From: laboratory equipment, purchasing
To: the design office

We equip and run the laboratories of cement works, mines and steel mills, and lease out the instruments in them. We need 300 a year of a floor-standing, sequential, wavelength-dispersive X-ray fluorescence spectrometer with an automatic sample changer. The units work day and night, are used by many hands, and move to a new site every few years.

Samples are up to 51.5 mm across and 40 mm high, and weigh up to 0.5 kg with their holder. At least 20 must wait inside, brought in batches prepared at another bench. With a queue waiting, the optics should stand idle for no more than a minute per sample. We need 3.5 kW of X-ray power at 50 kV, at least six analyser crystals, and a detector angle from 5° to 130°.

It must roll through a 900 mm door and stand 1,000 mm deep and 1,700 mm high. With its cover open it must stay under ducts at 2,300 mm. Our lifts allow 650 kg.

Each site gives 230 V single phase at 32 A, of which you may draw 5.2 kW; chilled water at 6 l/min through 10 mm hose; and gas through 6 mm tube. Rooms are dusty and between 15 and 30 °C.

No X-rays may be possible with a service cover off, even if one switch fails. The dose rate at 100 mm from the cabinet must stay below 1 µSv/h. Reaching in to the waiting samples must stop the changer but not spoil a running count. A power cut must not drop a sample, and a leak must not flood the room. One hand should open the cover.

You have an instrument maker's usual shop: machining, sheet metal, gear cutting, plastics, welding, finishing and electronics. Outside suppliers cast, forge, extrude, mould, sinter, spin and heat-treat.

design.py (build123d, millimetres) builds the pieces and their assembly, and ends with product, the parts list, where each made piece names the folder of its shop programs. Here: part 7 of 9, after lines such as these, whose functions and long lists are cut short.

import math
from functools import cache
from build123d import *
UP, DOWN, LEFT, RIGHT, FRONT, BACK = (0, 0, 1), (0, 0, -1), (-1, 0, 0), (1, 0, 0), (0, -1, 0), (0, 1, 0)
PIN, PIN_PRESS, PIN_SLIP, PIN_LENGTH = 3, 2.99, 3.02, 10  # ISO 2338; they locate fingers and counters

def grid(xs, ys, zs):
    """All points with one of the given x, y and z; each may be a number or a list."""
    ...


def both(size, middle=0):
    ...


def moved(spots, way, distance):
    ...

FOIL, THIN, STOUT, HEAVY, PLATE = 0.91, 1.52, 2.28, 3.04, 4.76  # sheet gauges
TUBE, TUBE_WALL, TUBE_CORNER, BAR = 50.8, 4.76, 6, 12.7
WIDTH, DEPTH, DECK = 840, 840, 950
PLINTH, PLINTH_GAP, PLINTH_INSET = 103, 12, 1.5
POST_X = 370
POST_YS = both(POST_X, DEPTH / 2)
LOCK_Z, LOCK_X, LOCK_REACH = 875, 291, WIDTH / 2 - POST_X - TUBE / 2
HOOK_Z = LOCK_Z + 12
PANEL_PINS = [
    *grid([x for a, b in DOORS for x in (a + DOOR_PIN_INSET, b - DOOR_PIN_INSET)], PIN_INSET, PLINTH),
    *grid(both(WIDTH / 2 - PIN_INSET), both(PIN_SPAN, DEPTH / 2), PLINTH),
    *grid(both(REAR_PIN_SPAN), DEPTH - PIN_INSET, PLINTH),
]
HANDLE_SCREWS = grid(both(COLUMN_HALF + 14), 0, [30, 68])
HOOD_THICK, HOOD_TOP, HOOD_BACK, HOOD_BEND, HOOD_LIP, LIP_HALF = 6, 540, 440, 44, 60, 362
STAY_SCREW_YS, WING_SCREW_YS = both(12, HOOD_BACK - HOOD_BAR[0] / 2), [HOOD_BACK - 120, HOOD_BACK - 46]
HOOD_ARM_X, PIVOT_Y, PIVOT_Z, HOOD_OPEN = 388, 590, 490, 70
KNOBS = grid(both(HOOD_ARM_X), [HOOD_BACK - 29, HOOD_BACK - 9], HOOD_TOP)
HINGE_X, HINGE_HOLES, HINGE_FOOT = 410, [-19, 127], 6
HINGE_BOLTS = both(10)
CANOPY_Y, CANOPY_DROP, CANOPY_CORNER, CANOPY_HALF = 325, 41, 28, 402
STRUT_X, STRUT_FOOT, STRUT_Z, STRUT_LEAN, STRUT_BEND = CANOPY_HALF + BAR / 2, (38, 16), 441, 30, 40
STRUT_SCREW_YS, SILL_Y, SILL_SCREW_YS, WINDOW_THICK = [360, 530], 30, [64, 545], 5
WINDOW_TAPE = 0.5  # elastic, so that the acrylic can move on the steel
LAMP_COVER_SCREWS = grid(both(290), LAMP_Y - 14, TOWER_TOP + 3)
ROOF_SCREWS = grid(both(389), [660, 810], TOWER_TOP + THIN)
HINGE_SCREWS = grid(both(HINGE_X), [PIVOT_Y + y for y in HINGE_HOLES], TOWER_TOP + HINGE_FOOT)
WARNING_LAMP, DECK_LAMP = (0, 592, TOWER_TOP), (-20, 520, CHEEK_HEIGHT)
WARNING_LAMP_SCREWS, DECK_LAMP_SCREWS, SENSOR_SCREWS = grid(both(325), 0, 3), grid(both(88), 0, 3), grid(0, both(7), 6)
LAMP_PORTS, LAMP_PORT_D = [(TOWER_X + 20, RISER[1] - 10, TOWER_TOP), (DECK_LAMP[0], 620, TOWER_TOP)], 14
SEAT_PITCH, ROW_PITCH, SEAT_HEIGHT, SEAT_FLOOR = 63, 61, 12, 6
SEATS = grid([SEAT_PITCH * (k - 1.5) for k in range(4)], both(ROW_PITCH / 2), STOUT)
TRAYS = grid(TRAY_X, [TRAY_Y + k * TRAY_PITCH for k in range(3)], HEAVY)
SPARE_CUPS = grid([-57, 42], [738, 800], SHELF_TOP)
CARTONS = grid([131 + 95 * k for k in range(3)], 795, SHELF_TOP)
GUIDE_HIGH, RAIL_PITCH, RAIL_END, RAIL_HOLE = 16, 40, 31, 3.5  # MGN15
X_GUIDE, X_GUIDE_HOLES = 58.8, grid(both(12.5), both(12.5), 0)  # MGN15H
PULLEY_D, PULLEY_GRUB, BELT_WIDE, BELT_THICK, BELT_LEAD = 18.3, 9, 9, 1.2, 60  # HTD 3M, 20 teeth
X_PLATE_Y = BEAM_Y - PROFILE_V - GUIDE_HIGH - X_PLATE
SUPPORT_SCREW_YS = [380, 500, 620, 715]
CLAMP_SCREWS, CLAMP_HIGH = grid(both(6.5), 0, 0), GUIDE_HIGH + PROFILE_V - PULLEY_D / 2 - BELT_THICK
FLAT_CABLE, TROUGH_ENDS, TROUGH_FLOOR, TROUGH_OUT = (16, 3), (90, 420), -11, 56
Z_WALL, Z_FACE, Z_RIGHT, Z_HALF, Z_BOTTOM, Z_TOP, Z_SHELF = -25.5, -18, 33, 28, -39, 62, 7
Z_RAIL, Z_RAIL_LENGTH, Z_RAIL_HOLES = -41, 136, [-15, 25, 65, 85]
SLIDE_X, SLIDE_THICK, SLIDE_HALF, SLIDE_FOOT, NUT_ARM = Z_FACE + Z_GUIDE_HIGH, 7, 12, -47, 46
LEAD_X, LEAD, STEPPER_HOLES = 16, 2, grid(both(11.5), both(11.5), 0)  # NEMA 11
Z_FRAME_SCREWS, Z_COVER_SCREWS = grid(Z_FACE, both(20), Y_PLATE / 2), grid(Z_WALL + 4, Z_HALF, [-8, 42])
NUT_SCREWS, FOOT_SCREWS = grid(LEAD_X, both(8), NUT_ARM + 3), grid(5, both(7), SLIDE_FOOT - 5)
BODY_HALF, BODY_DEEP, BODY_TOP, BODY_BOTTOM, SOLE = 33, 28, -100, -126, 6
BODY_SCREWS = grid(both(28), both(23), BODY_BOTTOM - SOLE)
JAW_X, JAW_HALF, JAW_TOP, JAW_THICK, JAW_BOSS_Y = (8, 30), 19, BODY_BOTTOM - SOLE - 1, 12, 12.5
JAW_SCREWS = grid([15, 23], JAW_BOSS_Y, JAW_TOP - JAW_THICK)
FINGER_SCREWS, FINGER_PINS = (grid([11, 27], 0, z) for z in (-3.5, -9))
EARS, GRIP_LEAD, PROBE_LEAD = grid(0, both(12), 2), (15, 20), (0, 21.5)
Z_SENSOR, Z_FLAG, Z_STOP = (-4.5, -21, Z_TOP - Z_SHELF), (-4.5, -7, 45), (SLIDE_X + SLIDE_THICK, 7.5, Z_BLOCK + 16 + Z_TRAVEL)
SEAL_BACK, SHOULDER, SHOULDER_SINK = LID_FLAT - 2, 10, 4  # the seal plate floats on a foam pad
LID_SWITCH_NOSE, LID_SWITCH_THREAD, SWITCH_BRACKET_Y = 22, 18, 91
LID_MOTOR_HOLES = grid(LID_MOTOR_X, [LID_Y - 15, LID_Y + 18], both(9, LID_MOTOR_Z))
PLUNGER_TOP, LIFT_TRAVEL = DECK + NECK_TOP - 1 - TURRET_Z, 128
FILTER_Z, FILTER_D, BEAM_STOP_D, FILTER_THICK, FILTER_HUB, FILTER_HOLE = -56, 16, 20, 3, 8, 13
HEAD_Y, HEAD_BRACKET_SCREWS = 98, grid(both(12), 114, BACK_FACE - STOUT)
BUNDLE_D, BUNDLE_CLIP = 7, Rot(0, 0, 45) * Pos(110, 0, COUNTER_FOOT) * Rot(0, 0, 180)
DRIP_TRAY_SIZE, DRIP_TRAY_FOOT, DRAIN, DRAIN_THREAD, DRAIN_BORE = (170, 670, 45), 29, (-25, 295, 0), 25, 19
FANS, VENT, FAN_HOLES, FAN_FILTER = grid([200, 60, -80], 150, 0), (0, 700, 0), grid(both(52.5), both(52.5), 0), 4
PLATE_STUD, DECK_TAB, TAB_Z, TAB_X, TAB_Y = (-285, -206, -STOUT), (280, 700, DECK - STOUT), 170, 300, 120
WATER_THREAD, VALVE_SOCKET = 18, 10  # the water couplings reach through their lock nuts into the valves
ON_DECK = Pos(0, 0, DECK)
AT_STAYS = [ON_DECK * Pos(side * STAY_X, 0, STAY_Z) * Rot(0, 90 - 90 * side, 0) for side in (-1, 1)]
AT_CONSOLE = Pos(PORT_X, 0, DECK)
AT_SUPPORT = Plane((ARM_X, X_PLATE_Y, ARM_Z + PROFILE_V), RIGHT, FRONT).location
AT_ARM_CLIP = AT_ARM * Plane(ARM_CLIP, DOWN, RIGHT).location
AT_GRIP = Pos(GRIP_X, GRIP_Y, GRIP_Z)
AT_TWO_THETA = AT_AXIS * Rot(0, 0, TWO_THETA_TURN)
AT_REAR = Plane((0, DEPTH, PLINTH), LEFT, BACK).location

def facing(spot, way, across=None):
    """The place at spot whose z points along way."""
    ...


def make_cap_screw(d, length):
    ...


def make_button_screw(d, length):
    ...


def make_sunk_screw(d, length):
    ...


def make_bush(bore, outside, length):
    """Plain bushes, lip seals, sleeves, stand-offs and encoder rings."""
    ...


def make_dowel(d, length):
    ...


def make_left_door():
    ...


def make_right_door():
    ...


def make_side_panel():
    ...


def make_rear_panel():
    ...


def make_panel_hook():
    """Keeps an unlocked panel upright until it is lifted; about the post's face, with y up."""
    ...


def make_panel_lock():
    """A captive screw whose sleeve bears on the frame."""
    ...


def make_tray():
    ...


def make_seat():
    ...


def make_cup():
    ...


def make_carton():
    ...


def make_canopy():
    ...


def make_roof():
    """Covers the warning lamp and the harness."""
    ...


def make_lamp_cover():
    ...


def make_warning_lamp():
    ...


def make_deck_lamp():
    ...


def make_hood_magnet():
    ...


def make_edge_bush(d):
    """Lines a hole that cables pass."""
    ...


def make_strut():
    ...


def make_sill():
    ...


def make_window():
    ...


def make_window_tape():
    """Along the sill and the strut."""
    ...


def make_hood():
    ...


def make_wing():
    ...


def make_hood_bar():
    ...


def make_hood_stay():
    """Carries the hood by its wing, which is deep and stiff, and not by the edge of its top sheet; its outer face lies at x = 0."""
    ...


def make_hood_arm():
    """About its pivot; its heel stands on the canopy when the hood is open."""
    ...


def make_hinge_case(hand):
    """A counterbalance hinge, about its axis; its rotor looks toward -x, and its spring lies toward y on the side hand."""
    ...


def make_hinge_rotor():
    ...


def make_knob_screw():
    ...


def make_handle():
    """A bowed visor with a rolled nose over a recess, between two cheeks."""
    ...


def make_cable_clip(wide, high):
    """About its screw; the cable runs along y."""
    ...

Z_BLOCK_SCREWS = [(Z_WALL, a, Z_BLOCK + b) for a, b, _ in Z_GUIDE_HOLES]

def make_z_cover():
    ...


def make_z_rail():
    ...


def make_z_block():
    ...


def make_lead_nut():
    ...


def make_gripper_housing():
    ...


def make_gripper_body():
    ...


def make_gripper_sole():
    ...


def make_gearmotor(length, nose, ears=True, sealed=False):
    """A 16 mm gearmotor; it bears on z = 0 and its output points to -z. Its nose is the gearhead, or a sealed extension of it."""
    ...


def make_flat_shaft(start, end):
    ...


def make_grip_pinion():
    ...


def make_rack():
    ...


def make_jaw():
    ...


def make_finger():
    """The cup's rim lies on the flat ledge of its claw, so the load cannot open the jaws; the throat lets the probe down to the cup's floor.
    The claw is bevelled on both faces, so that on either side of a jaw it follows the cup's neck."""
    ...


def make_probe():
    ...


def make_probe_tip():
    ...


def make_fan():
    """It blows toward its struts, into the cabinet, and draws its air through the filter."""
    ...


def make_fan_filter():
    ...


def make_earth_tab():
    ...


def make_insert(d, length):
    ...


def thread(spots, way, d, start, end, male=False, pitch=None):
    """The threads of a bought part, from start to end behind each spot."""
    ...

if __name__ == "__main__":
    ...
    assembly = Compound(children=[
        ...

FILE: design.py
        AT_GRIP * facing(Z_STOP, LEFT) * make_dowel(3, 14),  # Dowel 3x14-1
        AT_GRIP * facing(Z_FLAG, FRONT) * make_dowel(3, 14),  # Dowel 3x14-2
        AT_GRIP * make_z_rail(),  # Z rail-1
        AT_GRIP * make_z_block(),  # Z block-1
        *[AT_GRIP * facing(p, RIGHT) * make_sunk_screw(3, 12) for p in grid(SLIDE_X + SLIDE_THICK, 0, Z_RAIL_HOLES)],  # Countersunk screw M3x12
        AT_GRIP * Pos(LEAD_X, 0, NUT_ARM) * make_lead_nut(),  # Lead nut-1
        *[AT_GRIP * facing(p, UP) * make_cap_screw(3, 10) for p in NUT_SCREWS],  # Cap screw M3x10
        *[AT_GRIP * facing(p, LEFT) * make_cap_screw(3, 10) for p in Z_BLOCK_SCREWS],  # Cap screw M3x10
        *[AT_GRIP * facing(p, RIGHT) * make_cap_screw(4, 16) for p in Z_FRAME_SCREWS],  # Cap screw M4x16
        AT_GRIP * make_z_cover(),  # Z cover-1
        *[AT_GRIP * facing(p, BACK) * make_button_screw(3, 6) for p in moved(Z_COVER_SCREWS, BACK, FOIL)],  # Button screw M3x6
        *[AT_GRIP * facing(p, FRONT) * make_button_screw(3, 6) for p in moved(Z_COVER_SCREWS, FRONT, 2 * Z_HALF + FOIL)],  # Button screw M3x6
        # Gripper
        AT_GRIP * make_gripper_housing(),  # Gripper housing-1
        AT_GRIP * Pos(*GRIP_LEAD, SLIDE_FOOT - 6) * make_bush(4.4, 8, Z_SHELF),  # Grommet-4
        *[AT_GRIP * facing(p, DOWN) * make_cap_screw(4, 12) for p in FOOT_SCREWS],  # Cap screw M4x12
        AT_GRIP * make_gripper_body(),  # Gripper body-1
        AT_GRIP * Pos(0, 0, BODY_TOP) * make_gearmotor(42, 16),  # Gripper motor-1
        AT_GRIP * Pos(0, 0, BODY_TOP) * make_flat_shaft(-25.5, -8),  # Gripper motor shaft-1
        *[AT_GRIP * Pos(0, 0, BODY_TOP) * facing(p, UP) * make_cap_screw(3, 8) for p in EARS],  # Cap screw M3x8
        AT_GRIP * Pos(0, 0, BODY_BOTTOM + 0.5) * make_grip_pinion(),  # Grip pinion-1
        AT_GRIP * Pos(0, 0, BODY_BOTTOM) * make_rack(),  # Rack-1
        AT_GRIP * Rot(0, 0, 180) * Pos(0, 0, BODY_BOTTOM) * make_rack(),  # Rack-2
        AT_GRIP * make_gripper_sole(),  # Gripper sole-1
        *[AT_GRIP * facing(p, DOWN) * make_sunk_screw(3, 40) for p in BODY_SCREWS],  # Countersunk screw M3x40
        AT_GRIP * Pos(*PROBE_LEAD, BODY_BOTTOM - SOLE - 1) * make_bush(3.2, 4.5, BODY_TOP - BODY_BOTTOM + SOLE + 2),  # Lead sleeve-1
        AT_GRIP * Pos(0, 0, BODY_BOTTOM - SOLE) * make_probe(),  # Probe-1
        AT_GRIP * Pos(0, 0, BODY_BOTTOM - SOLE) * make_probe_tip(),  # Probe tip-1
        AT_GRIP * make_jaw(),  # Jaw-1
        *[AT_GRIP * Pos(0, side * (JAW_HALF + PLATE), JAW_TOP) * facing(p, (0, -side, 0)) * make_dowel(PIN, PIN_LENGTH) for side in (1, -1) for p in FINGER_PINS],  # Dowel 3x10
        *[AT_GRIP * facing(p, DOWN) * make_cap_screw(3, 25) for p in JAW_SCREWS],  # Cap screw M3x25
        AT_GRIP * Pos(0, JAW_HALF + PLATE / 2, JAW_TOP) * make_finger(),  # Finger-1
        *[AT_GRIP * Pos(0, JAW_HALF + PLATE, JAW_TOP) * facing(p, BACK) * make_button_screw(3, 10) for p in FINGER_SCREWS],  # Button screw M3x10
        AT_GRIP * Pos(0, -(JAW_HALF + PLATE / 2), JAW_TOP) * make_finger(),  # Finger-2
        *[AT_GRIP * Pos(0, -(JAW_HALF + PLATE), JAW_TOP) * facing(p, FRONT) * make_button_screw(3, 10) for p in FINGER_SCREWS],  # Button screw M3x10
        AT_GRIP * Rot(0, 0, 180) * make_jaw(),  # Jaw-2
        *[AT_GRIP * Rot(0, 0, 180) * Pos(0, side * (JAW_HALF + PLATE), JAW_TOP) * facing(p, (0, -side, 0)) * make_dowel(PIN, PIN_LENGTH) for side in (1, -1) for p in FINGER_PINS],  # Dowel 3x10
        *[AT_GRIP * Rot(0, 0, 180) * facing(p, DOWN) * make_cap_screw(3, 25) for p in JAW_SCREWS],  # Cap screw M3x25
        AT_GRIP * Rot(0, 0, 180) * Pos(0, JAW_HALF + PLATE / 2, JAW_TOP) * make_finger(),  # Finger-3
        *[AT_GRIP * Rot(0, 0, 180) * Pos(0, JAW_HALF + PLATE, JAW_TOP) * facing(p, BACK) * make_button_screw(3, 10) for p in FINGER_SCREWS],  # Button screw M3x10
        AT_GRIP * Rot(0, 0, 180) * Pos(0, -(JAW_HALF + PLATE / 2), JAW_TOP) * make_finger(),  # Finger-4
        *[AT_GRIP * Rot(0, 0, 180) * Pos(0, -(JAW_HALF + PLATE), JAW_TOP) * facing(p, FRONT) * make_button_screw(3, 10) for p in FINGER_SCREWS],  # Button screw M3x10
        *[AT_SUPPORT * facing(p, BACK) * make_cap_screw(4, 12) for p in grid(0, 6, [X_PLATE_Y - y for y in SUPPORT_SCREW_YS])],  # Cap screw M4x12
        # Canopy, lamps and side windows
        *[ON_DECK * Pos(x, 0) * make_sill() for x in both(STRUT_X)],  # Sill
        *[ON_DECK * facing(p, UP) * make_button_screw(4, 16) for p in grid(both(STRUT_X), SILL_SCREW_YS, BAR)],  # Button screw M4x16
        ON_DECK * make_canopy(),  # Canopy-1
        ON_DECK * facing(DECK_LAMP, DOWN, RIGHT) * make_deck_lamp(),  # Deck lamp-1
        *[ON_DECK * facing(DECK_LAMP, DOWN, RIGHT) * facing(p, UP) * make_cap_screw(4, 6) for p in DECK_LAMP_SCREWS],  # Cap screw M4x6
        ON_DECK * Pos(WARNING_LAMP) * make_warning_lamp(),  # Warning lamp-1
        *[ON_DECK * Pos(WARNING_LAMP) * facing(p, UP) * make_cap_screw(4, 6) for p in WARNING_LAMP_SCREWS],  # Cap screw M4x6
        ON_DECK * make_lamp_cover(),  # Lamp cover-1
        *[ON_DECK * facing(p, UP) * make_button_screw(4, 6) for p in LAMP_COVER_SCREWS],  # Button screw M4x6
        *[ON_DECK * Pos(p) * make_edge_bush(LAMP_PORT_D) for p in LAMP_PORTS],  # Edge bush 14
        ON_DECK * Pos(-STRUT_X, 0) * make_strut(),  # Strut-1
        *[ON_DECK * facing(p, RIGHT) * make_button_screw(4, 12) for p in grid(STOUT - CANOPY_HALF, STRUT_SCREW_YS, STRUT_Z)],  # Button screw M4x12
        ON_DECK * Pos(STRUT_X, 0) * make_strut(),  # Strut-2
        *[ON_DECK * facing(p, LEFT) * make_button_screw(4, 12) for p in grid(CANOPY_HALF - STOUT, STRUT_SCREW_YS, STRUT_Z)],  # Button screw M4x12
        ON_DECK * Pos(-CANOPY_HALF - BAR - WINDOW_TAPE - WINDOW_THICK, 0) * make_window(),  # Window-1
        ON_DECK * Pos(CANOPY_HALF + BAR + WINDOW_TAPE, 0) * make_window(),  # Window-2
        *[ON_DECK * Pos(x, 0) * make_window_tape() for x in (-CANOPY_HALF - BAR - WINDOW_TAPE, CANOPY_HALF + BAR)],  # Window tape
        ON_DECK * make_roof(),  # Roof-1
        *[ON_DECK * facing(p, UP) * make_button_screw(4, 8) for p in ROOF_SCREWS],  # Button screw M4x8
        # Trays, cups and cartons
        ON_DECK * Pos(TRAYS[0]) * make_tray(),  # Tray-1
        *[ON_DECK * Pos(TRAYS[0]) * Pos(p) * make_seat() for p in SEATS],  # Seat
        ON_DECK * Pos(TRAYS[1]) * make_tray(),  # Tray-2
        *[ON_DECK * Pos(TRAYS[1]) * Pos(p) * make_seat() for p in SEATS],  # Seat
        ON_DECK * Pos(TRAYS[2]) * make_tray(),  # Tray-3
        *[ON_DECK * Pos(TRAYS[2]) * Pos(p) * make_seat() for p in SEATS],  # Seat
        *[ON_DECK * Pos(TRAYS[2]) * Pos(p) * make_cup() for p in moved(SEATS, UP, SEAT_FLOOR)],  # Cup
        *[ON_DECK * Pos(p) * make_cup() for p in SPARE_CUPS],  # Cup
        *[ON_DECK * Pos(p) * make_carton() for p in CARTONS],  # Carton
        # Hood
        ON_DECK * make_hood(),  # Hood-1
        ON_DECK * Pos(-WIDTH / 2, 0) * make_wing(),  # Wing-1
        ON_DECK * Pos(WIDTH / 2 - HOOD_THICK, 0) * make_wing(),  # Wing-2
        AT_CONSOLE * make_handle(),  # Handle-1
        *[AT_CONSOLE * facing(p, BACK) * make_insert(4, 6) for p in HANDLE_SCREWS],  # Insert M4
        ON_DECK * make_hood_magnet(),  # Hood magnet-1
        *[AT_CONSOLE * facing(p, BACK) * make_button_screw(4, 12) for p in moved(HANDLE_SCREWS, BACK, HOOD_THICK)],  # Button screw M4x12
        ON_DECK * make_hood_bar(),  # Hood bar-1
        *[at * make_hood_stay() for at in AT_STAYS],  # Hood stay
        *[at * facing(p, RIGHT) * make_sunk_screw(5, 14) for at in AT_STAYS for p in grid(0, STAY_SCREW_YS, 0)],  # Countersunk screw M5x14
        *[at * facing(p, RIGHT) * make_button_screw(4, 12) for at in AT_STAYS for p in grid(HOOD_THICK, WING_SCREW_YS, 0)],  # Button screw M4x12
        ON_DECK * Pos(-HOOD_ARM_X, PIVOT_Y, PIVOT_Z) * make_hood_arm(),  # Hood arm-1
        ON_DECK * Pos(-HINGE_X, PIVOT_Y, PIVOT_Z) * Rot(0, 0, 180) * make_hinge_rotor(),  # Hinge rotor-1
        ON_DECK * Pos(-HINGE_X, PIVOT_Y, PIVOT_Z) * Rot(0, 0, 180) * make_hinge_case(-1),  # Left hinge case-1
        *[ON_DECK * Pos(-HINGE_X, PIVOT_Y, PIVOT_Z) * Rot(0, 0, 180) * facing(p, LEFT) * make_cap_screw(5, 20) for p in grid(HOOD_ARM_X - BAR / 2 - HINGE_X, HINGE_BOLTS, 0)],  # Cap screw M5x20
        ON_DECK * Pos(HOOD_ARM_X, PIVOT_Y, PIVOT_Z) * make_hood_arm(),  # Hood arm-2
        ON_DECK * Pos(HINGE_X, PIVOT_Y, PIVOT_Z) * make_hinge_rotor(),  # Hinge rotor-2
        ON_DECK * Pos(HINGE_X, PIVOT_Y, PIVOT_Z) * make_hinge_case(1),  # Right hinge case-1
        *[ON_DECK * Pos(HINGE_X, PIVOT_Y, PIVOT_Z) * facing(p, LEFT) * make_cap_screw(5, 20) for p in grid(HOOD_ARM_X - BAR / 2 - HINGE_X, HINGE_BOLTS, 0)],  # Cap screw M5x20
        *[ON_DECK * Pos(p) * make_knob_screw() for p in KNOBS],  # Knob screw
        *[ON_DECK * facing(p, UP) * make_cap_screw(4, 12) for p in HINGE_SCREWS],  # Cap screw M4x12
        # Panels
        *[facing(p, UP) * make_cap_screw(4, 6) for p in PANEL_PINS[:4]],  # Cap screw M4x6
        *[facing(p, UP) * make_cap_screw(4, 6) for p in PANEL_PINS[4:6]],  # Cap screw M4x6
        *[facing(p, UP) * make_cap_screw(4, 6) for p in PANEL_PINS[6:8]],  # Cap screw M4x6
        *[facing(p, UP) * make_cap_screw(4, 6) for p in PANEL_PINS[8:]],  # Cap screw M4x6
        *[facing((x, y + side * TUBE / 2, HOOK_Z), (0, side, 0), (-side, 0, 0)) * make_panel_hook() for side, y in zip((-1, 1), POST_YS) for x in both(POST_X)],  # Panel hook
        *[facing((side * (POST_X + TUBE / 2), y, HOOK_Z), (side, 0, 0), (0, side, 0)) * make_panel_hook() for side in (-1, 1) for y in POST_YS],  # Panel hook
        facing((0, 0, PLINTH), FRONT, RIGHT) * make_left_door(),  # Left door-1
        facing((-TAB_X, THIN, TAB_Z), BACK, RIGHT) * make_earth_tab(),  # Earth tab-2
        facing((0, 0, PLINTH), FRONT, RIGHT) * make_right_door(),  # Right door-1
        facing((TAB_X, THIN, TAB_Z), BACK, RIGHT) * make_earth_tab(),  # Earth tab-3
        facing((-WIDTH / 2, DEPTH / 2, PLINTH), LEFT, FRONT) * make_side_panel(),  # Side panel-1
        facing((THIN - WIDTH / 2, TAB_Y, TAB_Z), RIGHT, BACK) * make_earth_tab(),  # Earth tab-4
        facing((WIDTH / 2, DEPTH / 2, PLINTH), RIGHT, BACK) * make_side_panel(),  # Side panel-2
        facing((WIDTH / 2 - THIN, TAB_Y, TAB_Z), LEFT, BACK) * make_earth_tab(),  # Earth tab-5
        AT_REAR * make_rear_panel(),  # Rear panel-1
        facing((TAB_X, DEPTH - THIN, TAB_Z + 100), FRONT, RIGHT) * make_earth_tab(),  # Earth tab-6
        *[AT_REAR * Pos(fan) * Pos(0, 0, -THIN) * make_fan_filter() for fan in FANS],  # Fan filter
        *[AT_REAR * Pos(fan) * Pos(0, 0, -THIN - FAN_FILTER) * make_fan() for fan in FANS],  # Fan

        *[AT_REAR * Pos(fan) * facing(p, UP) * make_button_screw(4, 12) for fan in FANS for p in FAN_HOLES],  # Button screw M4x12
        *[facing(p, FRONT) * make_panel_lock() for p in grid(both(LOCK_X), 0, LOCK_Z)],  # Panel lock
        *[facing(p, BACK) * make_panel_lock() for p in grid(both(POST_X), DEPTH, LOCK_Z)],  # Panel lock
        *[facing((side * WIDTH / 2, y, LOCK_Z), (side, 0, 0)) * make_panel_lock() for side in (-1, 1) for y in POST_YS],  # Panel lock
        # Clip of the detector arm's leads
        AT_TWO_THETA * BUNDLE_CLIP * make_cable_clip(BUNDLE_D, BUNDLE_D),  # Lead clip-1
        AT_TWO_THETA * BUNDLE_CLIP * Pos(0, 0, 3) * make_cap_screw(3, 8),  # Cap screw M3x8-38
        # Clip of the Y axis's flat cables
        AT_ARM_CLIP * make_cable_clip(*FLAT_CABLE),  # Flat cable clip-2
        AT_ARM_CLIP * Pos(0, 0, 3) * make_cap_screw(3, 8),  # Cap screw M3x8-39
    ])

    product = {
        "name": "X-ray fluorescence spectrometer with sample changer",
        "yearly": 300,
        "pieces": {
            "Sensor": {"bought": "inductive proximity switch 5 V, 4 mm on all metals", "finish": "black plastic", "material": "PA6", "grams": 3},
            "Foot boss": {"folder": "foot_boss", "material": "mild steel S235", "finish": "black paint"},
            "Post": {"folder": "post", "material": "mild steel S235", "finish": "black paint"},
            "Side rail": {"folder": "side_rail", "material": "mild steel S235", "finish": "black paint"},
            "Deck rail": {"folder": "deck_rail", "material": "mild steel S235", "finish": "black paint"},
            "Front rail": {"folder": "front_rail", "material": "mild steel S235", "finish": "black paint"},
            "Back rail": {"folder": "back_rail", "material": "mild steel S235", "finish": "black paint"},
            "Bearer": {"folder": "bearer", "material": "mild steel S235", "finish": "black paint"},
            "Plinth": {"folder": "plinth", "material": "mild steel S235", "finish": "#383b40 paint"},
            "Foot": {"bought": "levelling foot M12 with hexagon and lock nut", "finish": "steel", "material": "steel", "grams": 246, "threads": thread([(0, 0, 20)], UP, 12, 0, 20, True)},
            "Castor": {"bought": "swivel castor 50 with M12 stem, 200 kg", "finish": "grey plastic", "material": "steel", "grams": 351, "threads": thread([(0, 0, 20)], UP, 12, 0, 20, True)},
            "Generator": {"bought": "X-ray generator 230 V 3500 W, capped by its maker, 60 kV 160 mA, water cooled", "finish": "#b5b8ba paint", "material": "steel", "grams": 70000},
            "Cap screw M5x8": {"bought": "ISO4762 M5x8", "finish": "stainless steel"},
            "Vacuum pump": {"bought": "rotary vane vacuum pump 230 V 450 W with thermal cut-out and oil mist filter", "finish": "#4a5560 paint", "material": "steel", "grams": 25000},
            "Drip tray": {"folder": "drip_tray", "material": "stainless steel 304", "finish": "stainless steel"},
            "Drip tray end": {"folder": "drip_tray_end", "material": "stainless steel 304", "finish": "stainless steel"},
            "Weld stud": {"bought": "weld stud M5 x 10", "finish": "stainless steel", "material": "stainless steel", "grams": 1.5, "threads": thread([(0, 0, 10)], UP, 5, 0, 9, True)},
            "Drain coupling": {"bought": "tank connector M25 with O-ring, for a drain hose", "finish": "white plastic", "material": "PP", "grams": 9, "threads": thread([(0, 0, 0)], UP, DRAIN_THREAD, 0, 8, True, 1.5)},
            "Lock nut M25": {"bought": "lock nut M25 x 1.5", "finish": "white plastic", "material": "PA6", "grams": 1.5, "threads": thread([(0, 0, 4)], UP, DRAIN_THREAD, 0, 4, pitch=1.5)},
            "Pump stand": {"folder": "pump_stand", "material": "stainless steel 304", "finish": "stainless steel"},
            "Leak sensor": {"bought": "self-adhesive water leak sensor 24 V", "finish": "white plastic", "material": "PA6", "grams": 5},
            "Water tank": {"bought": "tank 4 l for deionised water, filled, with level switch", "finish": "white plastic", "material": "PP", "grams": 5000},
            "Water pump": {"bought": "magnet-drive water pump 230 V 180 W with thermal cut-out and flow switch", "finish": "#30507a paint", "material": "stainless steel", "grams": 5500},
            "Heat exchanger": {"bought": "brazed plate heat exchanger 5 kW", "finish": "stainless steel", "material": "stainless steel", "grams": 6500},
            "Resin cartridge": {"bought": "ion exchange cartridge with conductivity cell", "finish": "blue plastic", "material": "PP", "grams": 1600},
            "Nut M5": {"bought": "ISO4032 M5", "finish": "stainless steel"},
            "Gas unit": {"bought": "gas unit 24 V 3 W: counter gas regulator with density control, and helium valve", "finish": "aluminium", "material": "aluminium", "grams": 2400},
            "Earth stud": {"bought": "earth stud M5 with serrated lock washer, ring lug and nut", "finish": "brass", "material": "brass", "grams": 6, "threads": thread([(0, 0, 0)], UP, 5, 0, 7, True)},
            "Cap screw M4x6": {"bought": "ISO4762 M4x6", "finish": "stainless steel"},
            "Service panel": {"folder": "service_panel", "material": "mild steel S235", "finish": "zinc steel"},
            "Mains gland": {"bought": "cable gland M20 with cord grip, for mains leads 230 V to 32 A", "finish": "black plastic", "material": "PA6", "grams": 11, "threads": thread([(0, 0, 0)], UP, 20, 0, 8, True)},
            "Network socket": {"bought": "bulkhead Ethernet socket M20", "finish": "black plastic", "material": "PA6", "grams": 11, "threads": thread([(0, 0, 0)], UP, 20, 0, 8, True)},
            "Cap screw M5x10": {"bought": "ISO4762 M5x10", "finish": "stainless steel"},
            "Water coupling": {"bought": "bulkhead coupling M20 for 10 mm hose", "finish": "brass", "material": "brass", "grams": 100, "threads": thread([(0, 0, 0)], UP, 20, 0, WATER_THREAD, True)},
            "Water valve": {"bought": "solenoid water valve 24 V 6 W, shut without current, with flow regulator 6 l/min, M20", "finish": "brass", "material": "brass", "grams": 290, "threads": thread([(0, 0, 0)], DOWN, 20, 0, VALVE_SOCKET)},
            "Check valve": {"bought": "check valve M20 for 10 mm hose", "finish": "brass", "material": "brass", "grams": 130, "threads": thread([(0, 0, 0)], DOWN, 20, 0, VALVE_SOCKET)},
            "Gas coupling": {"bought": "bulkhead coupling M12 for 6 mm gas tube", "finish": "brass", "material": "brass", "grams": 29, "threads": thread([(0, 0, 0)], UP, 12, 0, 8, True, 1)},
            "Lock nut M20": {"bought": "lock nut M20 x 1.5", "finish": "brass", "material": "brass", "grams": 6, "threads": thread([(0, 0, 4)], UP, 20, 0, 4)},
            "Lock nut M12": {"bought": "lock nut M12 x 1", "finish": "brass", "material": "brass", "grams": 2.7, "threads": thread([(0, 0, 4)], UP, 12, 0, 4, pitch=1)},
            "Board plate": {"folder": "board_plate", "material": "galvanised steel DX51D", "finish": "zinc steel"},
            "Edge strip": {"bought": "rubber edge strip for 2.3 sheet, 235 long", "finish": "black rubber", "material": "rubber EPDM"},
            "Stand-off": {"bought": "STANDOFF M3x8"},
            "Drive board": {"folder": "drive_board", "material": "FR4", "finish": "green"},
            "Button screw M3x6": {"bought": "ISO7380 M3x6", "finish": "stainless steel"},
            "Controller": {"bought": "industrial controller 24 V 15 W with CAN, Ethernet, 16 outputs of 2.5 A and 4 analogue inputs", "finish": "#6b7075 paint", "material": "aluminium", "grams": 900},
            "Pulse analyser": {"bought": "pulse analyser with two detector bias supplies 24 V 20 W", "finish": "aluminium", "material": "aluminium", "grams": 1200},
            "Power supply": {"bought": "power supply 230 V to 24 V 25 A 600 W with input fuse and four protected outputs", "finish": "aluminium", "material": "aluminium", "grams": 1500},
            "Breaker": {"bought": "two-pole circuit breaker and main switch 230 V 32 A with residual current trip, 30 mA", "finish": "white plastic", "material": "PC V0", "grams": 250},
            "Contactor": {"bought": "contactor 230 V 32 A with mirror contact, coil 24 V", "finish": "grey plastic", "material": "PC V0", "grams": 380},
            "Mains filter": {"bought": "mains filter 230 V 32 A", "finish": "zinc steel", "material": "aluminium", "grams": 900},
            "Safety relay": {"bought": "configurable safety controller 24 V, twelve two-channel inputs, six outputs", "finish": "yellow plastic", "material": "PC V0", "grams": 330},
            "Branch breaker": {"bought": "circuit breaker 230 V 10 A", "finish": "white plastic", "material": "PC V0", "grams": 120},
            "Button screw M5x8": {"bought": "ISO7380 M5x8", "finish": "stainless steel"},
            "Chamber": {"folder": "chamber", "material": "cast iron", "finish": "#5d6670 paint"},
            "Chamber foot": {"folder": "chamber_foot", "material": "mild steel S235", "finish": "zinc steel"},
            "Shim": {"bought": "laminated peel shim 6.6 x 30 x 2", "finish": "stainless steel", "material": "stainless steel", "grams": 10},
            "Wide washer": {"bought": "thick washer DIN 7349 M6", "finish": "stainless steel", "material": "stainless steel", "grams": 4.6},
            "Cap screw M6x25": {"bought": "ISO4762 M6x25", "finish": "stainless steel"},
            "Dowel 5x16": {"bought": "ISO2338 5x16"},
            "Countersunk screw M8x25": {"bought": "ISO10642 M8x25", "finish": "stainless steel"},
            "Filter wheel": {"folder": "filter_wheel", "material": "aluminium 6061-T6", "finish": "anodised aluminium"},
            "Filter": {"bought": "beam filter foil 16 mm, brass or aluminium", "finish": "brass", "material": "brass", "grams": 0.85},
            "Beam stop": {"bought": "tungsten disc 20 x 2", "finish": "steel", "material": "tungsten", "grams": 12},
            "Filter clamp": {"folder": "filter_clamp", "material": "stainless steel 304", "finish": "stainless steel"},
            "Filter cam": {"folder": "filter_cam", "material": "stainless steel 303", "finish": "stainless steel"},
            "Button screw M3x4": {"bought": "ISO7380 M3x4", "finish": "stainless steel"},
            "Beam stop switch": {"bought": "safety switch M8 24 V with plunger, 1 N, 3 stroke, closed only while pressed, long nose, vacuum tight", "finish": "steel", "material": "stainless steel", "grams": 26, "threads": thread([(0, 0, 0)], UP, 8, 0, 10, True)},
            "Beam stop switch ball": {"bought": "safety switch M8 24 V with plunger, 1 N, 3 stroke, closed only while pressed, long nose, vacuum tight", "finish": "steel", "material": "steel", "grams": 1.4},
            "Filter motor": {"bought": "DC gear motor 16 mm 24 V 3 W, 256:1, with encoder, output index and vacuum-sealed shaft extension", "finish": "steel", "material": "steel", "grams": 80},
            "Filter motor shaft": {"bought": "DC gear motor 16 mm 24 V 3 W, 256:1, with encoder, output index and vacuum-sealed shaft extension", "finish": "steel", "material": "steel", "grams": 1.3, "threads": thread([(0, 0, FILTER_Z - FILTER_THICK)], UP, 3, -1, 3.5, True)},
            "O-ring 5.5x1.5": {"bought": "ORING 5.5x1.5"},
            "Cap screw M3x8": {"bought": "ISO4762 M3x8", "finish": "stainless steel"},
            "Set screw M3x4": {"bought": "ISO4026 M3x4", "finish": "stainless steel"},
            "X-ray tube": {"bought": "end-window X-ray tube, rhodium, 60 kV 3.5 kW, water cooled, in its shield", "finish": "stainless steel", "material": "stainless steel", "grams": 10000},
            "O-ring 27x2": {"bought": "ORING 27x2"},
            "Cap screw M5x16": {"bought": "ISO4762 M5x16", "finish": "stainless steel"},
            "Chamber seal": {"bought": "O-ring 440 x 3 FKM", "finish": "black rubber", "material": "rubber FKM"},
            "Goniometer plate": {"folder": "goniometer_plate", "material": "mild steel S235", "finish": "nickel"},
            "Hub": {"folder": "hub", "material": "steel C45", "finish": "blackened steel"},
            "O-ring 73x2": {"bought": "ORING 73x2"},
            "Lip seal 40x52x7": {"bought": "rotary shaft seal FKM 40x52x7", "finish": "black rubber", "material": "rubber FKM"},
            "Bearing 6908 inner ring": {"bought": "ball bearing 6908", "finish": "steel", "material": "steel", "grams": 35},
            "Bearing 6908 outer ring": {"bought": "ball bearing 6908", "finish": "steel", "material": "steel", "grams": 89},
            "Bearing 6907 inner ring": {"bought": "ball bearing 6907", "finish": "steel", "material": "steel", "grams": 24},
            "Bearing 6907 outer ring": {"bought": "ball bearing 6907", "finish": "steel", "material": "steel", "grams": 54},
            "Cap screw M6x20": {"bought": "ISO4762 M6x20", "finish": "stainless steel"},
            "Two theta arm": {"folder": "two_theta_arm", "material": "aluminium 5052-H32", "finish": "anodised aluminium"},
            "Flow counter": {"bought": "gas flow proportional counter with collimator and preamplifier", "finish": "brass", "material": "brass", "grams": 600},
            "Scintillation counter": {"bought": "scintillation counter NaI with preamplifier", "finish": "stainless steel", "material": "stainless steel", "grams": 380},
            "Dowel 3x10": {"bought": "ISO2338 3x10"},
            "Counterweight": {"folder": "counterweight", "material": "stainless steel 304", "finish": "stainless steel"},
            "Countersunk screw M4x14": {"bought": "ISO10642 M4x14", "finish": "stainless steel"},
            "Two theta sleeve": {"folder": "two_theta_sleeve", "material": "steel C45", "finish": "steel"},
            "Lip seal 17x26x5": {"bought": "rotary shaft seal FKM 17x26x5", "finish": "black rubber", "material": "rubber FKM"},
            "Bearing 6903 inner ring": {"bought": "BEARING 6903"},
            "Bearing 6903 outer ring": {"bought": "BEARING 6903"},
            "Bearing 6902 inner ring": {"bought": "BEARING 6902"},
            "Bearing 6902 outer ring": {"bought": "BEARING 6902"},
            "Theta shaft": {"folder": "theta_shaft", "material": "steel C45", "finish": "steel"},
            "Theta arm": {"folder": "theta_arm", "material": "stainless steel 304", "finish": "stainless steel"},
            "Pawl spacer": {"bought": "distance sleeve 5 x 8 x 6", "finish": "brass", "material": "brass", "grams": 1.5},
            "Pawl": {"folder": "pawl", "material": "stainless steel 420", "finish": "stainless steel"},
            "Pawl washer": {"bought": "shim washer 5 x 10 x 1.5", "finish": "brass", "material": "brass", "grams": 0.7},
            "Spring post": {"bought": "spring anchor post M3 x 10", "finish": "stainless steel", "material": "stainless steel", "grams": 1.1, "threads": thread([(0, 0, 0)], UP, 3, 0, 6, True)},
            "Pawl spring": {"folder": "pawl_spring", "material": "stainless steel 304", "finish": "stainless steel"},
            "Detent": {"bought": "precision spring plunger M8 x 16 with 5 mm ball, 4 N, free of side play, with thread lock", "finish": "steel", "material": "steel", "grams": 5, "threads": thread([(0, 0, 0)], UP, 8, 0, 16, True)},
            "Detent ball": {"bought": "precision spring plunger M8 x 16 with 5 mm ball, 4 N, free of side play, with thread lock", "finish": "steel", "material": "steel", "grams": 0.5},
            "Drum axle": {"folder": "drum_axle", "material": "stainless steel 304", "finish": "stainless steel"},
            "Cap screw M3x10": {"bought": "ISO4762 M3x10", "finish": "stainless steel"},
            "Drum motor": {"bought": "DC gear motor 16 mm 24 V 3 W, 256:1, with encoder and output index, vacuum rated", "finish": "steel", "material": "steel", "grams": 62},
            "Drum motor shaft": {"bought": "DC gear motor 16 mm 24 V 3 W, 256:1, with encoder and output index, vacuum rated", "finish": "steel", "material": "steel", "grams": 1.3},
            "Bearing 6804 inner ring": {"bought": "BEARING 6804"},
            "Bearing 6804 outer ring": {"bought": "BEARING 6804"},
            "Crystal drum": {"folder": "crystal_drum", "material": "aluminium 6061-T6", "finish": "anodised aluminium"},
            "Crystal index": {"folder": "crystal_index", "material": "stainless steel 420", "finish": "stainless steel"},
            "Distance ring 20": {"bought": "ground distance ring 20 x 23 x 1", "finish": "steel", "material": "steel", "grams": 0.8},
            "Distance sleeve 20": {"bought": "ground distance sleeve 20 x 23 x 26", "finish": "steel", "material": "steel", "grams": 20},
            "Shaft nut M20": {"bought": "self-locking shaft nut KM4, M20 x 1", "finish": "steel", "material": "steel", "grams": 20, "threads": thread([(0, 0, 6)], UP, 20, 0, 6, pitch=1)},
            "Drum cap": {"folder": "drum_cap", "material": "aluminium 6061-T6", "finish": "anodised aluminium"},
            "Crystal holder": {"folder": "crystal_holder", "material": "aluminium 6061-T6", "finish": "anodised aluminium"},
            "Countersunk screw M3x8": {"bought": "ISO10642 M3x8", "finish": "stainless steel"},
            "Set screw M3x5": {"bought": "ISO4026 M3x5", "finish": "stainless steel"},
            "Crystal": {"bought": "analyser crystal 36 x 30 x 3: LiF, Ge, PE or multilayer", "finish": "#d8c9e8 plastic", "material": "glass", "grams": 8},
            "Collimator bracket": {"folder": "collimator_bracket", "material": "aluminium 6061-T6", "finish": "anodised aluminium"},
            "Mask": {"folder": "mask", "material": "stainless steel 304", "finish": "stainless steel"},
            "Collimator drum": {"folder": "collimator_drum", "material": "aluminium 6061-T6", "finish": "anodised aluminium"},
            "Collimator index": {"folder": "collimator_index", "material": "stainless steel 420", "finish": "stainless steel"},
            "Collimator": {"bought": "Soller collimator 20 x 22 x 58 with foot: 150, 300 or 700 um", "finish": "brass", "material": "brass", "grams": 130},
            "Encoder ring": {"bought": "optical encoder ring 168 mm with reference mark", "finish": "chrome", "material": "stainless steel", "grams": 51},
            "Two theta wheel": {"folder": "two_theta_wheel", "material": "phosphor bronze", "finish": "bronze"},
            "Key": {"bought": "parallel key DIN 6885 A 5 x 5 x 14", "finish": "steel", "material": "steel", "grams": 2.5},
            "Distance ring 35": {"bought": "ground distance ring 35 x 41 x 6", "finish": "steel", "material": "steel", "grams": 16},
            "Distance ring 15": {"bought": "ground distance ring 15 x 19 x 14", "finish": "steel", "material": "steel", "grams": 11},
            "Shaft nut M35": {"bought": "self-locking shaft nut KM7, M35 x 1.5", "finish": "steel", "material": "steel", "grams": 68, "threads": thread([(0, 0, 8)], UP, 35, 0, 8, pitch=1.5)},
            "Shaft nut M15": {"bought": "self-locking shaft nut KM2, M15 x 1", "finish": "steel", "material": "steel", "grams": 11, "threads": thread([(0, 0, 5)], UP, 15, 0, 5, pitch=1)},
            "Theta wheel": {"folder": "theta_wheel", "material": "phosphor bronze", "finish": "bronze"},
            "Worm bracket": {"folder": "worm_bracket", "material": "aluminium 6061-T6", "finish": "anodised aluminium"},
            "Worm shield": {"folder": "worm_shield", "material": "PA12", "finish": "white plastic"},
            "Drive cover": {"folder": "drive_cover", "material": "ABS", "finish": "black plastic"},
            "Reel": {"bought": "constant-force spring reel 60 N, with 300 of steel cord and an eye", "finish": "black plastic", "material": "steel", "grams": 75},
            "Worm": {"folder": "worm", "material": "steel C45", "finish": "steel"},
            "Bearing 6900 inner ring": {"bought": "BEARING 6900"},
            "Bearing 6900 outer ring": {"bought": "BEARING 6900"},
            "Worm servo": {"bought": "DC servo 24 V 40 W, 0.09 Nm, with encoder", "finish": "black paint", "material": "steel", "grams": 330},
            "Worm servo shaft": {"bought": "DC servo 24 V 40 W, 0.09 Nm, with encoder", "finish": "steel", "material": "steel", "grams": 4.9},
            "Cap screw M3x12": {"bought": "ISO4762 M3x12", "finish": "stainless steel"},
            "Retainer": {"folder": "retainer", "material": "mild steel S235", "finish": "zinc steel"},
            "Cap screw M4x10": {"bought": "ISO4762 M4x10", "finish": "stainless steel"},
            "Cap screw M6x22": {"bought": "ISO4762 M6x22", "finish": "stainless steel"},
            "Head bracket": {"folder": "head_bracket", "material": "mild steel S235", "finish": "zinc steel"},
            "Read head": {"bought": "optical encoder read head 5 V with reference mark and limit switches", "finish": "black plastic", "material": "aluminium", "grams": 16, "threads": thread(grid(both(8), HEAD_Y, 0), BACK, 3, 0, 8)},
            "Vacuum valve": {"bought": "solenoid pump and vent valve 24 V 8 W with Pirani gauge, KF25, flange with O-ring", "finish": "aluminium", "material": "aluminium", "grams": 600},
            "Chamber feedthrough": {"bought": "potted vacuum feedthrough M20 with O-ring", "finish": "steel", "material": "stainless steel", "grams": 73, "threads": thread([(0, 0, 0)], UP, 20, 0, 8, True)},
            "Gas feedthrough": {"bought": "vacuum feedthrough M20 with O-ring, for two gas tubes", "finish": "steel", "material": "stainless steel", "grams": 73, "threads": thread([(0, 0, 0)], UP, 20, 0, 8, True)},
            "Cap screw M6x30": {"bought": "ISO4762 M6x30", "finish": "stainless steel"},
            "Chamber cover": {"folder": "chamber_cover", "material": "mild steel S235", "finish": "nickel"},
            "O-ring 301x3": {"bought": "ORING 301x3"},
            "Hatch": {"folder": "hatch", "material": "mild steel S235", "finish": "nickel"},
            "Dowel 8x50": {"bought": "ISO2338 8x50"},
            "Hatch switch": {"bought": "safety switch M8 24 V with plunger, 3 stroke, closed only while pressed", "finish": "steel", "material": "stainless steel", "grams": 22, "threads": thread([(0, 0, 0)], UP, 8, 0, 10, True)},
            "Hatch handle": {"bought": "bridge handle 112, 55 high", "finish": "black plastic", "material": "PA6-GF30", "grams": 65},
            "Heater": {"bought": "silicone heater mat 24 V 50 W with thermostat and thermal fuse", "finish": "#b5482f rubber", "material": "silicone", "grams": 18},
            "Temperature sensor": {"bought": "screw-in temperature sensor Pt100, M6", "finish": "stainless steel", "material": "stainless steel", "grams": 7, "threads": thread([(0, 0, 0)], UP, 6, 0, 10, True)},
            "Front jacket": {"folder": "front_jacket", "material": "foam", "finish": "black rubber"},
            "Hatch jacket": {"folder": "hatch_jacket", "material": "foam", "finish": "black rubber"},
            "Back jacket": {"folder": "back_jacket", "material": "foam", "finish": "black rubber"},
            "Jacket strip": {"bought": "self-adhesive insulating foam strip 38 x 19, 120 long", "finish": "black rubber", "material": "foam", "grams": 5},
            "Window seal": {"bought": "O-ring 118 x 3 FKM", "finish": "black rubber", "material": "rubber FKM"},
            "Turret base": {"folder": "turret_base", "material": "mild steel S235", "finish": "nickel"},
            "Air seal": {"bought": "inflatable face seal 120, profile 6.5 x 5, with stem, for 3 bar", "finish": "black rubber", "material": "silicone"},
            "Lock valve": {"bought": "solenoid valve block 24 V 12 W for pump, seal air and a soft vent through 1.2 mm, with Pirani gauge and face O-ring", "finish": "aluminium", "material": "aluminium", "grams": 320},
            "Lip seal 20x28x5": {"bought": "rotary shaft seal FKM 20x28x5", "finish": "black rubber", "material": "rubber FKM"},
            "Lip seal 10x18x4": {"bought": "rod seal FKM 10x18x4", "finish": "black rubber", "material": "rubber FKM"},
            "Turret housing": {"folder": "turret_housing", "material": "aluminium 6061-T6", "finish": "anodised aluminium"},
            "Cap screw M4x50": {"bought": "ISO4762 M4x50", "finish": "stainless steel"},
            "Turret shaft": {"folder": "turret_shaft", "material": "stainless steel 304", "finish": "stainless steel"},
            "Turret servo": {"bought": "DC servo 24 V 40 W with 50:1 planetary gearbox, encoder and output index", "finish": "black paint", "material": "steel", "grams": 480},
            "Turret servo shaft": {"bought": "DC servo 24 V 40 W with 50:1 planetary gearbox, encoder and output index", "finish": "steel", "material": "steel", "grams": 11},
            "Dowel 3x12": {"bought": "ISO2338 3x12"},
            "Carrier": {"folder": "carrier", "material": "aluminium 6061-T6", "finish": "anodised aluminium"},
            "Cell feedthrough": {"bought": "potted vacuum feedthrough M8 with O-ring", "finish": "steel", "material": "stainless steel", "grams": 11, "threads": thread([(0, 0, 0)], UP, 8, 0, 8, True)},
            "Bearing 6813 inner ring": {"bought": "ball bearing 6813", "finish": "steel", "material": "steel", "grams": 41},
            "Bearing 6813 outer ring": {"bought": "ball bearing 6813", "finish": "steel", "material": "steel", "grams": 96},
            "Spinner sleeve": {"folder": "spinner_sleeve", "material": "brass C360", "finish": "brass"},
            "Spinner motor": {"bought": "DC gear motor 16 mm 24 V 3 W, 84:1, vacuum rated", "finish": "steel", "material": "steel", "grams": 48},
            "Spinner motor shaft": {"bought": "DC gear motor 16 mm 24 V 3 W, 84:1, vacuum rated", "finish": "steel", "material": "steel", "grams": 0.8},
            "Spinner pinion": {"folder": "spinner_pinion", "material": "stainless steel 303", "finish": "stainless steel"},
            "Countersunk screw M4x18": {"bought": "ISO10642 M4x18", "finish": "stainless steel"},
            "Lift actuator": {"bought": "linear actuator 24 V 15 W, 130 stroke, 100 N, self-locking, with encoder and end switches", "finish": "aluminium", "material": "aluminium", "grams": 620},
            "Lift rod": {"bought": "linear actuator 24 V 15 W, 130 stroke, 100 N, self-locking, with encoder and end switches", "finish": "steel", "material": "steel", "grams": 107, "threads": thread([(0, 0, PLUNGER_TOP - 5)], UP, 4, 0, 12)},
            "Plunger": {"folder": "plunger", "material": "stainless steel 304", "finish": "blackened steel"},
            "Countersunk screw M4x12": {"bought": "ISO10642 M4x12", "finish": "stainless steel"},
            "O-ring 327x3": {"bought": "ORING 327x3"},
            "Dome": {"folder": "dome", "material": "cast iron", "finish": "#5d6670 paint"},
            "Cap screw M6x60": {"bought": "ISO4762 M6x60", "finish": "stainless steel"},
            "Cap screw M6x80": {"bought": "ISO4762 M6x80", "finish": "stainless steel"},
            "Dome cover": {"folder": "dome_cover", "material": "mild steel S235", "finish": "nickel"},
            "Dome switch": {"bought": "safety switch M8 24 V with plunger, 3 stroke, closed only while pressed, long nose", "finish": "steel", "material": "stainless steel", "grams": 36, "threads": thread([(0, 0, 0)], UP, 8, 0, 10, True)},
            "Dome handle": {"bought": "bridge handle 112, 36 high", "finish": "black plastic", "material": "PA6-GF30", "grams": 48},
            "Dome feedthrough": {"bought": "potted vacuum feedthrough M12 with O-ring", "finish": "steel", "material": "stainless steel", "grams": 26, "threads": thread([(0, 0, 0)], UP, 12, 0, 8, True, 1)},
            "Helium coupling": {"bought": "screw-in coupling M12 with O-ring, for 4 mm gas tube", "finish": "brass", "material": "brass", "grams": 29, "threads": thread([(0, 0, 0)], UP, 12, 0, 8, True, 1)},
            "O-ring 69x3": {"bought": "ORING 69x3"},
            "Neck": {"folder": "neck", "material": "stainless steel 304", "finish": "stainless steel"},
            "Cap screw M4x16": {"bought": "ISO4762 M4x16", "finish": "stainless steel"},
            "Column": {"folder": "column", "material": "ABS", "finish": "#8b8c8f paint"},
            "Column rib": {"folder": "column_rib", "material": "ABS", "finish": "grey plastic"},
            "Console": {"folder": "console", "material": "ABS", "finish": "#8b8c8f paint"},
            "Countersunk screw M3x16": {"bought": "ISO10642 M3x16", "finish": "stainless steel"},
            "Spacer": {"bought": "spacer 3.2 x 6 x 6", "finish": "white plastic", "material": "PA6", "grams": 0.1},
            "Console board": {"folder": "console_board", "material": "FR4", "finish": "green"},
            "Display": {"bought": "red LED display 5 V, three digits, serial input", "finish": "#d0142a plastic", "material": "PC", "grams": 3},
            "Light bar": {"bought": "amber LED light bar 5 V", "finish": "#ffa21a plastic", "material": "PC", "grams": 5},
            "Nut M3": {"bought": "ISO4032 M3"},
            "Fascia": {"folder": "fascia", "material": "acrylic", "finish": "black plastic"},
            "On button": {"bought": "lit push button 16 mm, 24 V", "finish": "#19e07a plastic", "material": "PC", "grams": 8, "threads": thread([(0, 0, 0)], UP, 16, 2, 12, True)},
            "Off button": {"bought": "stop button 16 mm, 24 V, two break contacts", "finish": "#23272a plastic", "material": "PC", "grams": 8, "threads": thread([(0, 0, 0)], UP, 16, 2, 12, True)},
            "Key switch": {"bought": "key switch 16 mm, 24 V, two contacts, with two keys", "finish": "chrome", "material": "zinc", "grams": 45, "threads": thread([(0, 0, 0)], UP, 16, 2, 12, True)},
            "Switch nut": {"bought": "panel nut M16 x 1", "finish": "brass", "material": "brass", "grams": 2.8, "threads": thread([(0, 0, 3)], UP, 16, 0, 3)},
            "Button screw M5x10": {"bought": "ISO7380 M5x10", "finish": "stainless steel"},
            "Pulley": {"bought": "timing pulley HTD 3M, 20 teeth, bore 6", "finish": "aluminium", "material": "aluminium", "grams": 10, "threads": thread([(7, 0, PULLEY_GRUB)], RIGHT, 3, 0, 4)},
            "Deck": {"folder": "deck", "material": "steel DC01", "finish": "#c9c6c2 paint"},
            "Weld nut": {"bought": "weld nut M5", "finish": "steel", "material": "steel", "grams": 1.7, "threads": thread([(0, 0, 2.2)], UP, 5, 0, 5.2)},
            "Earth tab": {"bought": "weld tab 6.3 for a push-on earth lead", "finish": "steel", "material": "steel", "grams": 1.5},
            "Edge bush 28": {"bought": "cable bush for a hole of 28", "finish": "black rubber", "material": "rubber EPDM"},
            "Edge bush 14": {"bought": "cable bush for a hole of 14", "finish": "black rubber", "material": "rubber EPDM"},
            "Grommet": {"bought": "cable grommet 8 for 4 mm cable", "finish": "black rubber", "material": "rubber EPDM"},
            "Hood switch": {"bought": "coded magnetic safety switch 24 V", "finish": "black plastic", "material": "PA6", "grams": 3},
            "Bed": {"folder": "bed", "material": "stainless steel 304", "finish": "stainless steel"},
            "Button screw M4x6": {"bought": "ISO7380 M4x6", "finish": "stainless steel"},
            "Tray pin": {"bought": "locating pin 7 with M4 stud", "finish": "blackened steel", "material": "steel", "grams": 2.3, "threads": thread([(0, 0, 0)], UP, 4, 0, 5, True)},
            "Small tray pin": {"bought": "locating pin 5 with M4 stud", "finish": "blackened steel", "material": "steel", "grams": 1.4, "threads": thread([(0, 0, 0)], UP, 4, 0, 5, True)},
            "Port plate": {"folder": "port_plate", "material": "acrylic", "finish": "#2c2f36 plastic"},
            "Lid": {"folder": "lid", "material": "aluminium 6061-T6", "finish": "#565c69 paint"},
            "Seal pad": {"bought": "self-adhesive silicone foam pad 30 x 3", "finish": "black rubber", "material": "foam", "grams": 1},
            "Seal plate": {"folder": "seal_plate", "material": "stainless steel 304", "finish": "blackened steel"},
            "Shoulder screw": {"bought": "shoulder screw 5 x 10, M4", "finish": "stainless steel", "material": "stainless steel", "grams": 3.6, "threads": thread([(0, 0, -SHOULDER)], UP, 4, 0, 6, True)},
            "O-ring 73x3": {"bought": "ORING 73x3"},
            "Lid barrel": {"folder": "lid_barrel", "material": "alloy steel 42CrMo4", "finish": "#565c69 paint"},
            "Countersunk screw M4x20": {"bought": "ISO10642 M4x20", "finish": "stainless steel"},
            "Plain bush": {"bought": "plain bush 6 x 8 x 8", "finish": "bronze", "material": "bronze", "grams": 1.5},
            "Left hinge block": {"folder": "left_hinge_block", "material": "aluminium 6061-T6", "finish": "#aab0bb paint"},
            "Right hinge block": {"folder": "right_hinge_block", "material": "aluminium 6061-T6", "finish": "#aab0bb paint"},
            "Lid switch": {"bought": "safety switch M8 x 1, 24 V, with plunger, 1 N, 3 stroke, closed only while pressed", "finish": "steel", "material": "stainless steel", "grams": 22, "threads": thread([(0, 0, 0)], UP, 8, 0, LID_SWITCH_THREAD, True, 1)},
            "Lid switch ball": {"bought": "safety switch M8 x 1, 24 V, with plunger, 1 N, 3 stroke, closed only while pressed", "finish": "steel", "material": "steel", "grams": 1.4},
            "Lock nut M8": {"bought": "lock nut M8 x 1", "finish": "brass", "material": "brass", "grams": 0.9, "threads": thread([(0, 0, 3)], UP, 8, 0, 3, pitch=1)},
            "Switch bracket": {"folder": "switch_bracket", "material": "mild steel S235", "finish": "zinc steel"},
            "Lid vane": {"folder": "lid_vane", "material": "stainless steel 304", "finish": "stainless steel"},
            "Lid motor bracket": {"folder": "lid_motor_bracket", "material": "mild steel S235", "finish": "zinc steel"},
            "Cap screw M4x12": {"bought": "ISO4762 M4x12", "finish": "stainless steel"},
            "Lid motor": {"bought": "DC worm gear motor 24 V 10 W, 100:1, with end switches", "finish": "steel", "material": "steel", "grams": 190, "threads": thread(moved(LID_MOTOR_HOLES, RIGHT, STOUT), LEFT, 3, 0, 8)},
            "Lid motor shaft": {"bought": "DC worm gear motor 24 V 10 W, 100:1, with end switches", "finish": "steel", "material": "steel", "grams": 7},
            "Lid belt": {"bought": "toothed belt HTD 3M 156 x 9", "finish": "black rubber", "material": "rubber CR"},
            "Deck strip": {"folder": "deck_strip", "material": "steel DC01", "finish": "#d9d8d4 paint"},
            "Button screw M6x10": {"bought": "ISO7380 M6x10", "finish": "stainless steel"},
            "Left cheek": {"folder": "left_cheek", "material": "steel DC01", "finish": "#cfcbbd paint"},
            "Right cheek": {"folder": "right_cheek", "material": "steel DC01", "finish": "#cfcbbd paint"},
            "Shelf": {"folder": "shelf", "material": "steel DC01", "finish": "#c4c3ba paint"},
            "Idler": {"bought": "tensioning idler HTD 3M, 20 teeth, with ball bearings on an eccentric axle", "finish": "aluminium", "material": "aluminium", "grams": 10},
            "Idler axle": {"bought": "tensioning idler HTD 3M, 20 teeth, with ball bearings on an eccentric axle", "finish": "blackened steel", "material": "steel", "grams": 83},
            "Belt clamp": {"bought": "toothed clamp plate for HTD 3M", "finish": "aluminium", "material": "aluminium", "grams": 3.8, "threads": thread(moved(CLAMP_SCREWS, UP, 3), UP, 3, 0, 3)},
            "X beam": {"folder": "x_beam", "material": "aluminium 6063-T6", "finish": "anodised aluminium"},
            "Gantry servo": {"bought": "DC servo 24 V 40 W with 10:1 planetary gearbox and encoder", "finish": "black paint", "material": "steel", "grams": 430},
            "Gantry servo shaft": {"bought": "DC servo 24 V 40 W with 10:1 planetary gearbox and encoder", "finish": "steel", "material": "steel", "grams": 6},
            "Countersunk screw M4x50": {"bought": "ISO10642 M4x50", "finish": "blackened steel"},
            "X rail": {"bought": "linear ball guide MGN15H", "finish": "steel", "material": "steel", "grams": 748},
            "X block": {"bought": "linear ball guide MGN15H", "finish": "steel", "material": "steel", "grams": 94, "threads": thread(moved(X_GUIDE_HOLES, UP, GUIDE_HIGH), UP, 3, 0, 4)},
            "End stop": {"folder": "end_stop", "material": "aluminium 6061-T6", "finish": "anodised aluminium"},
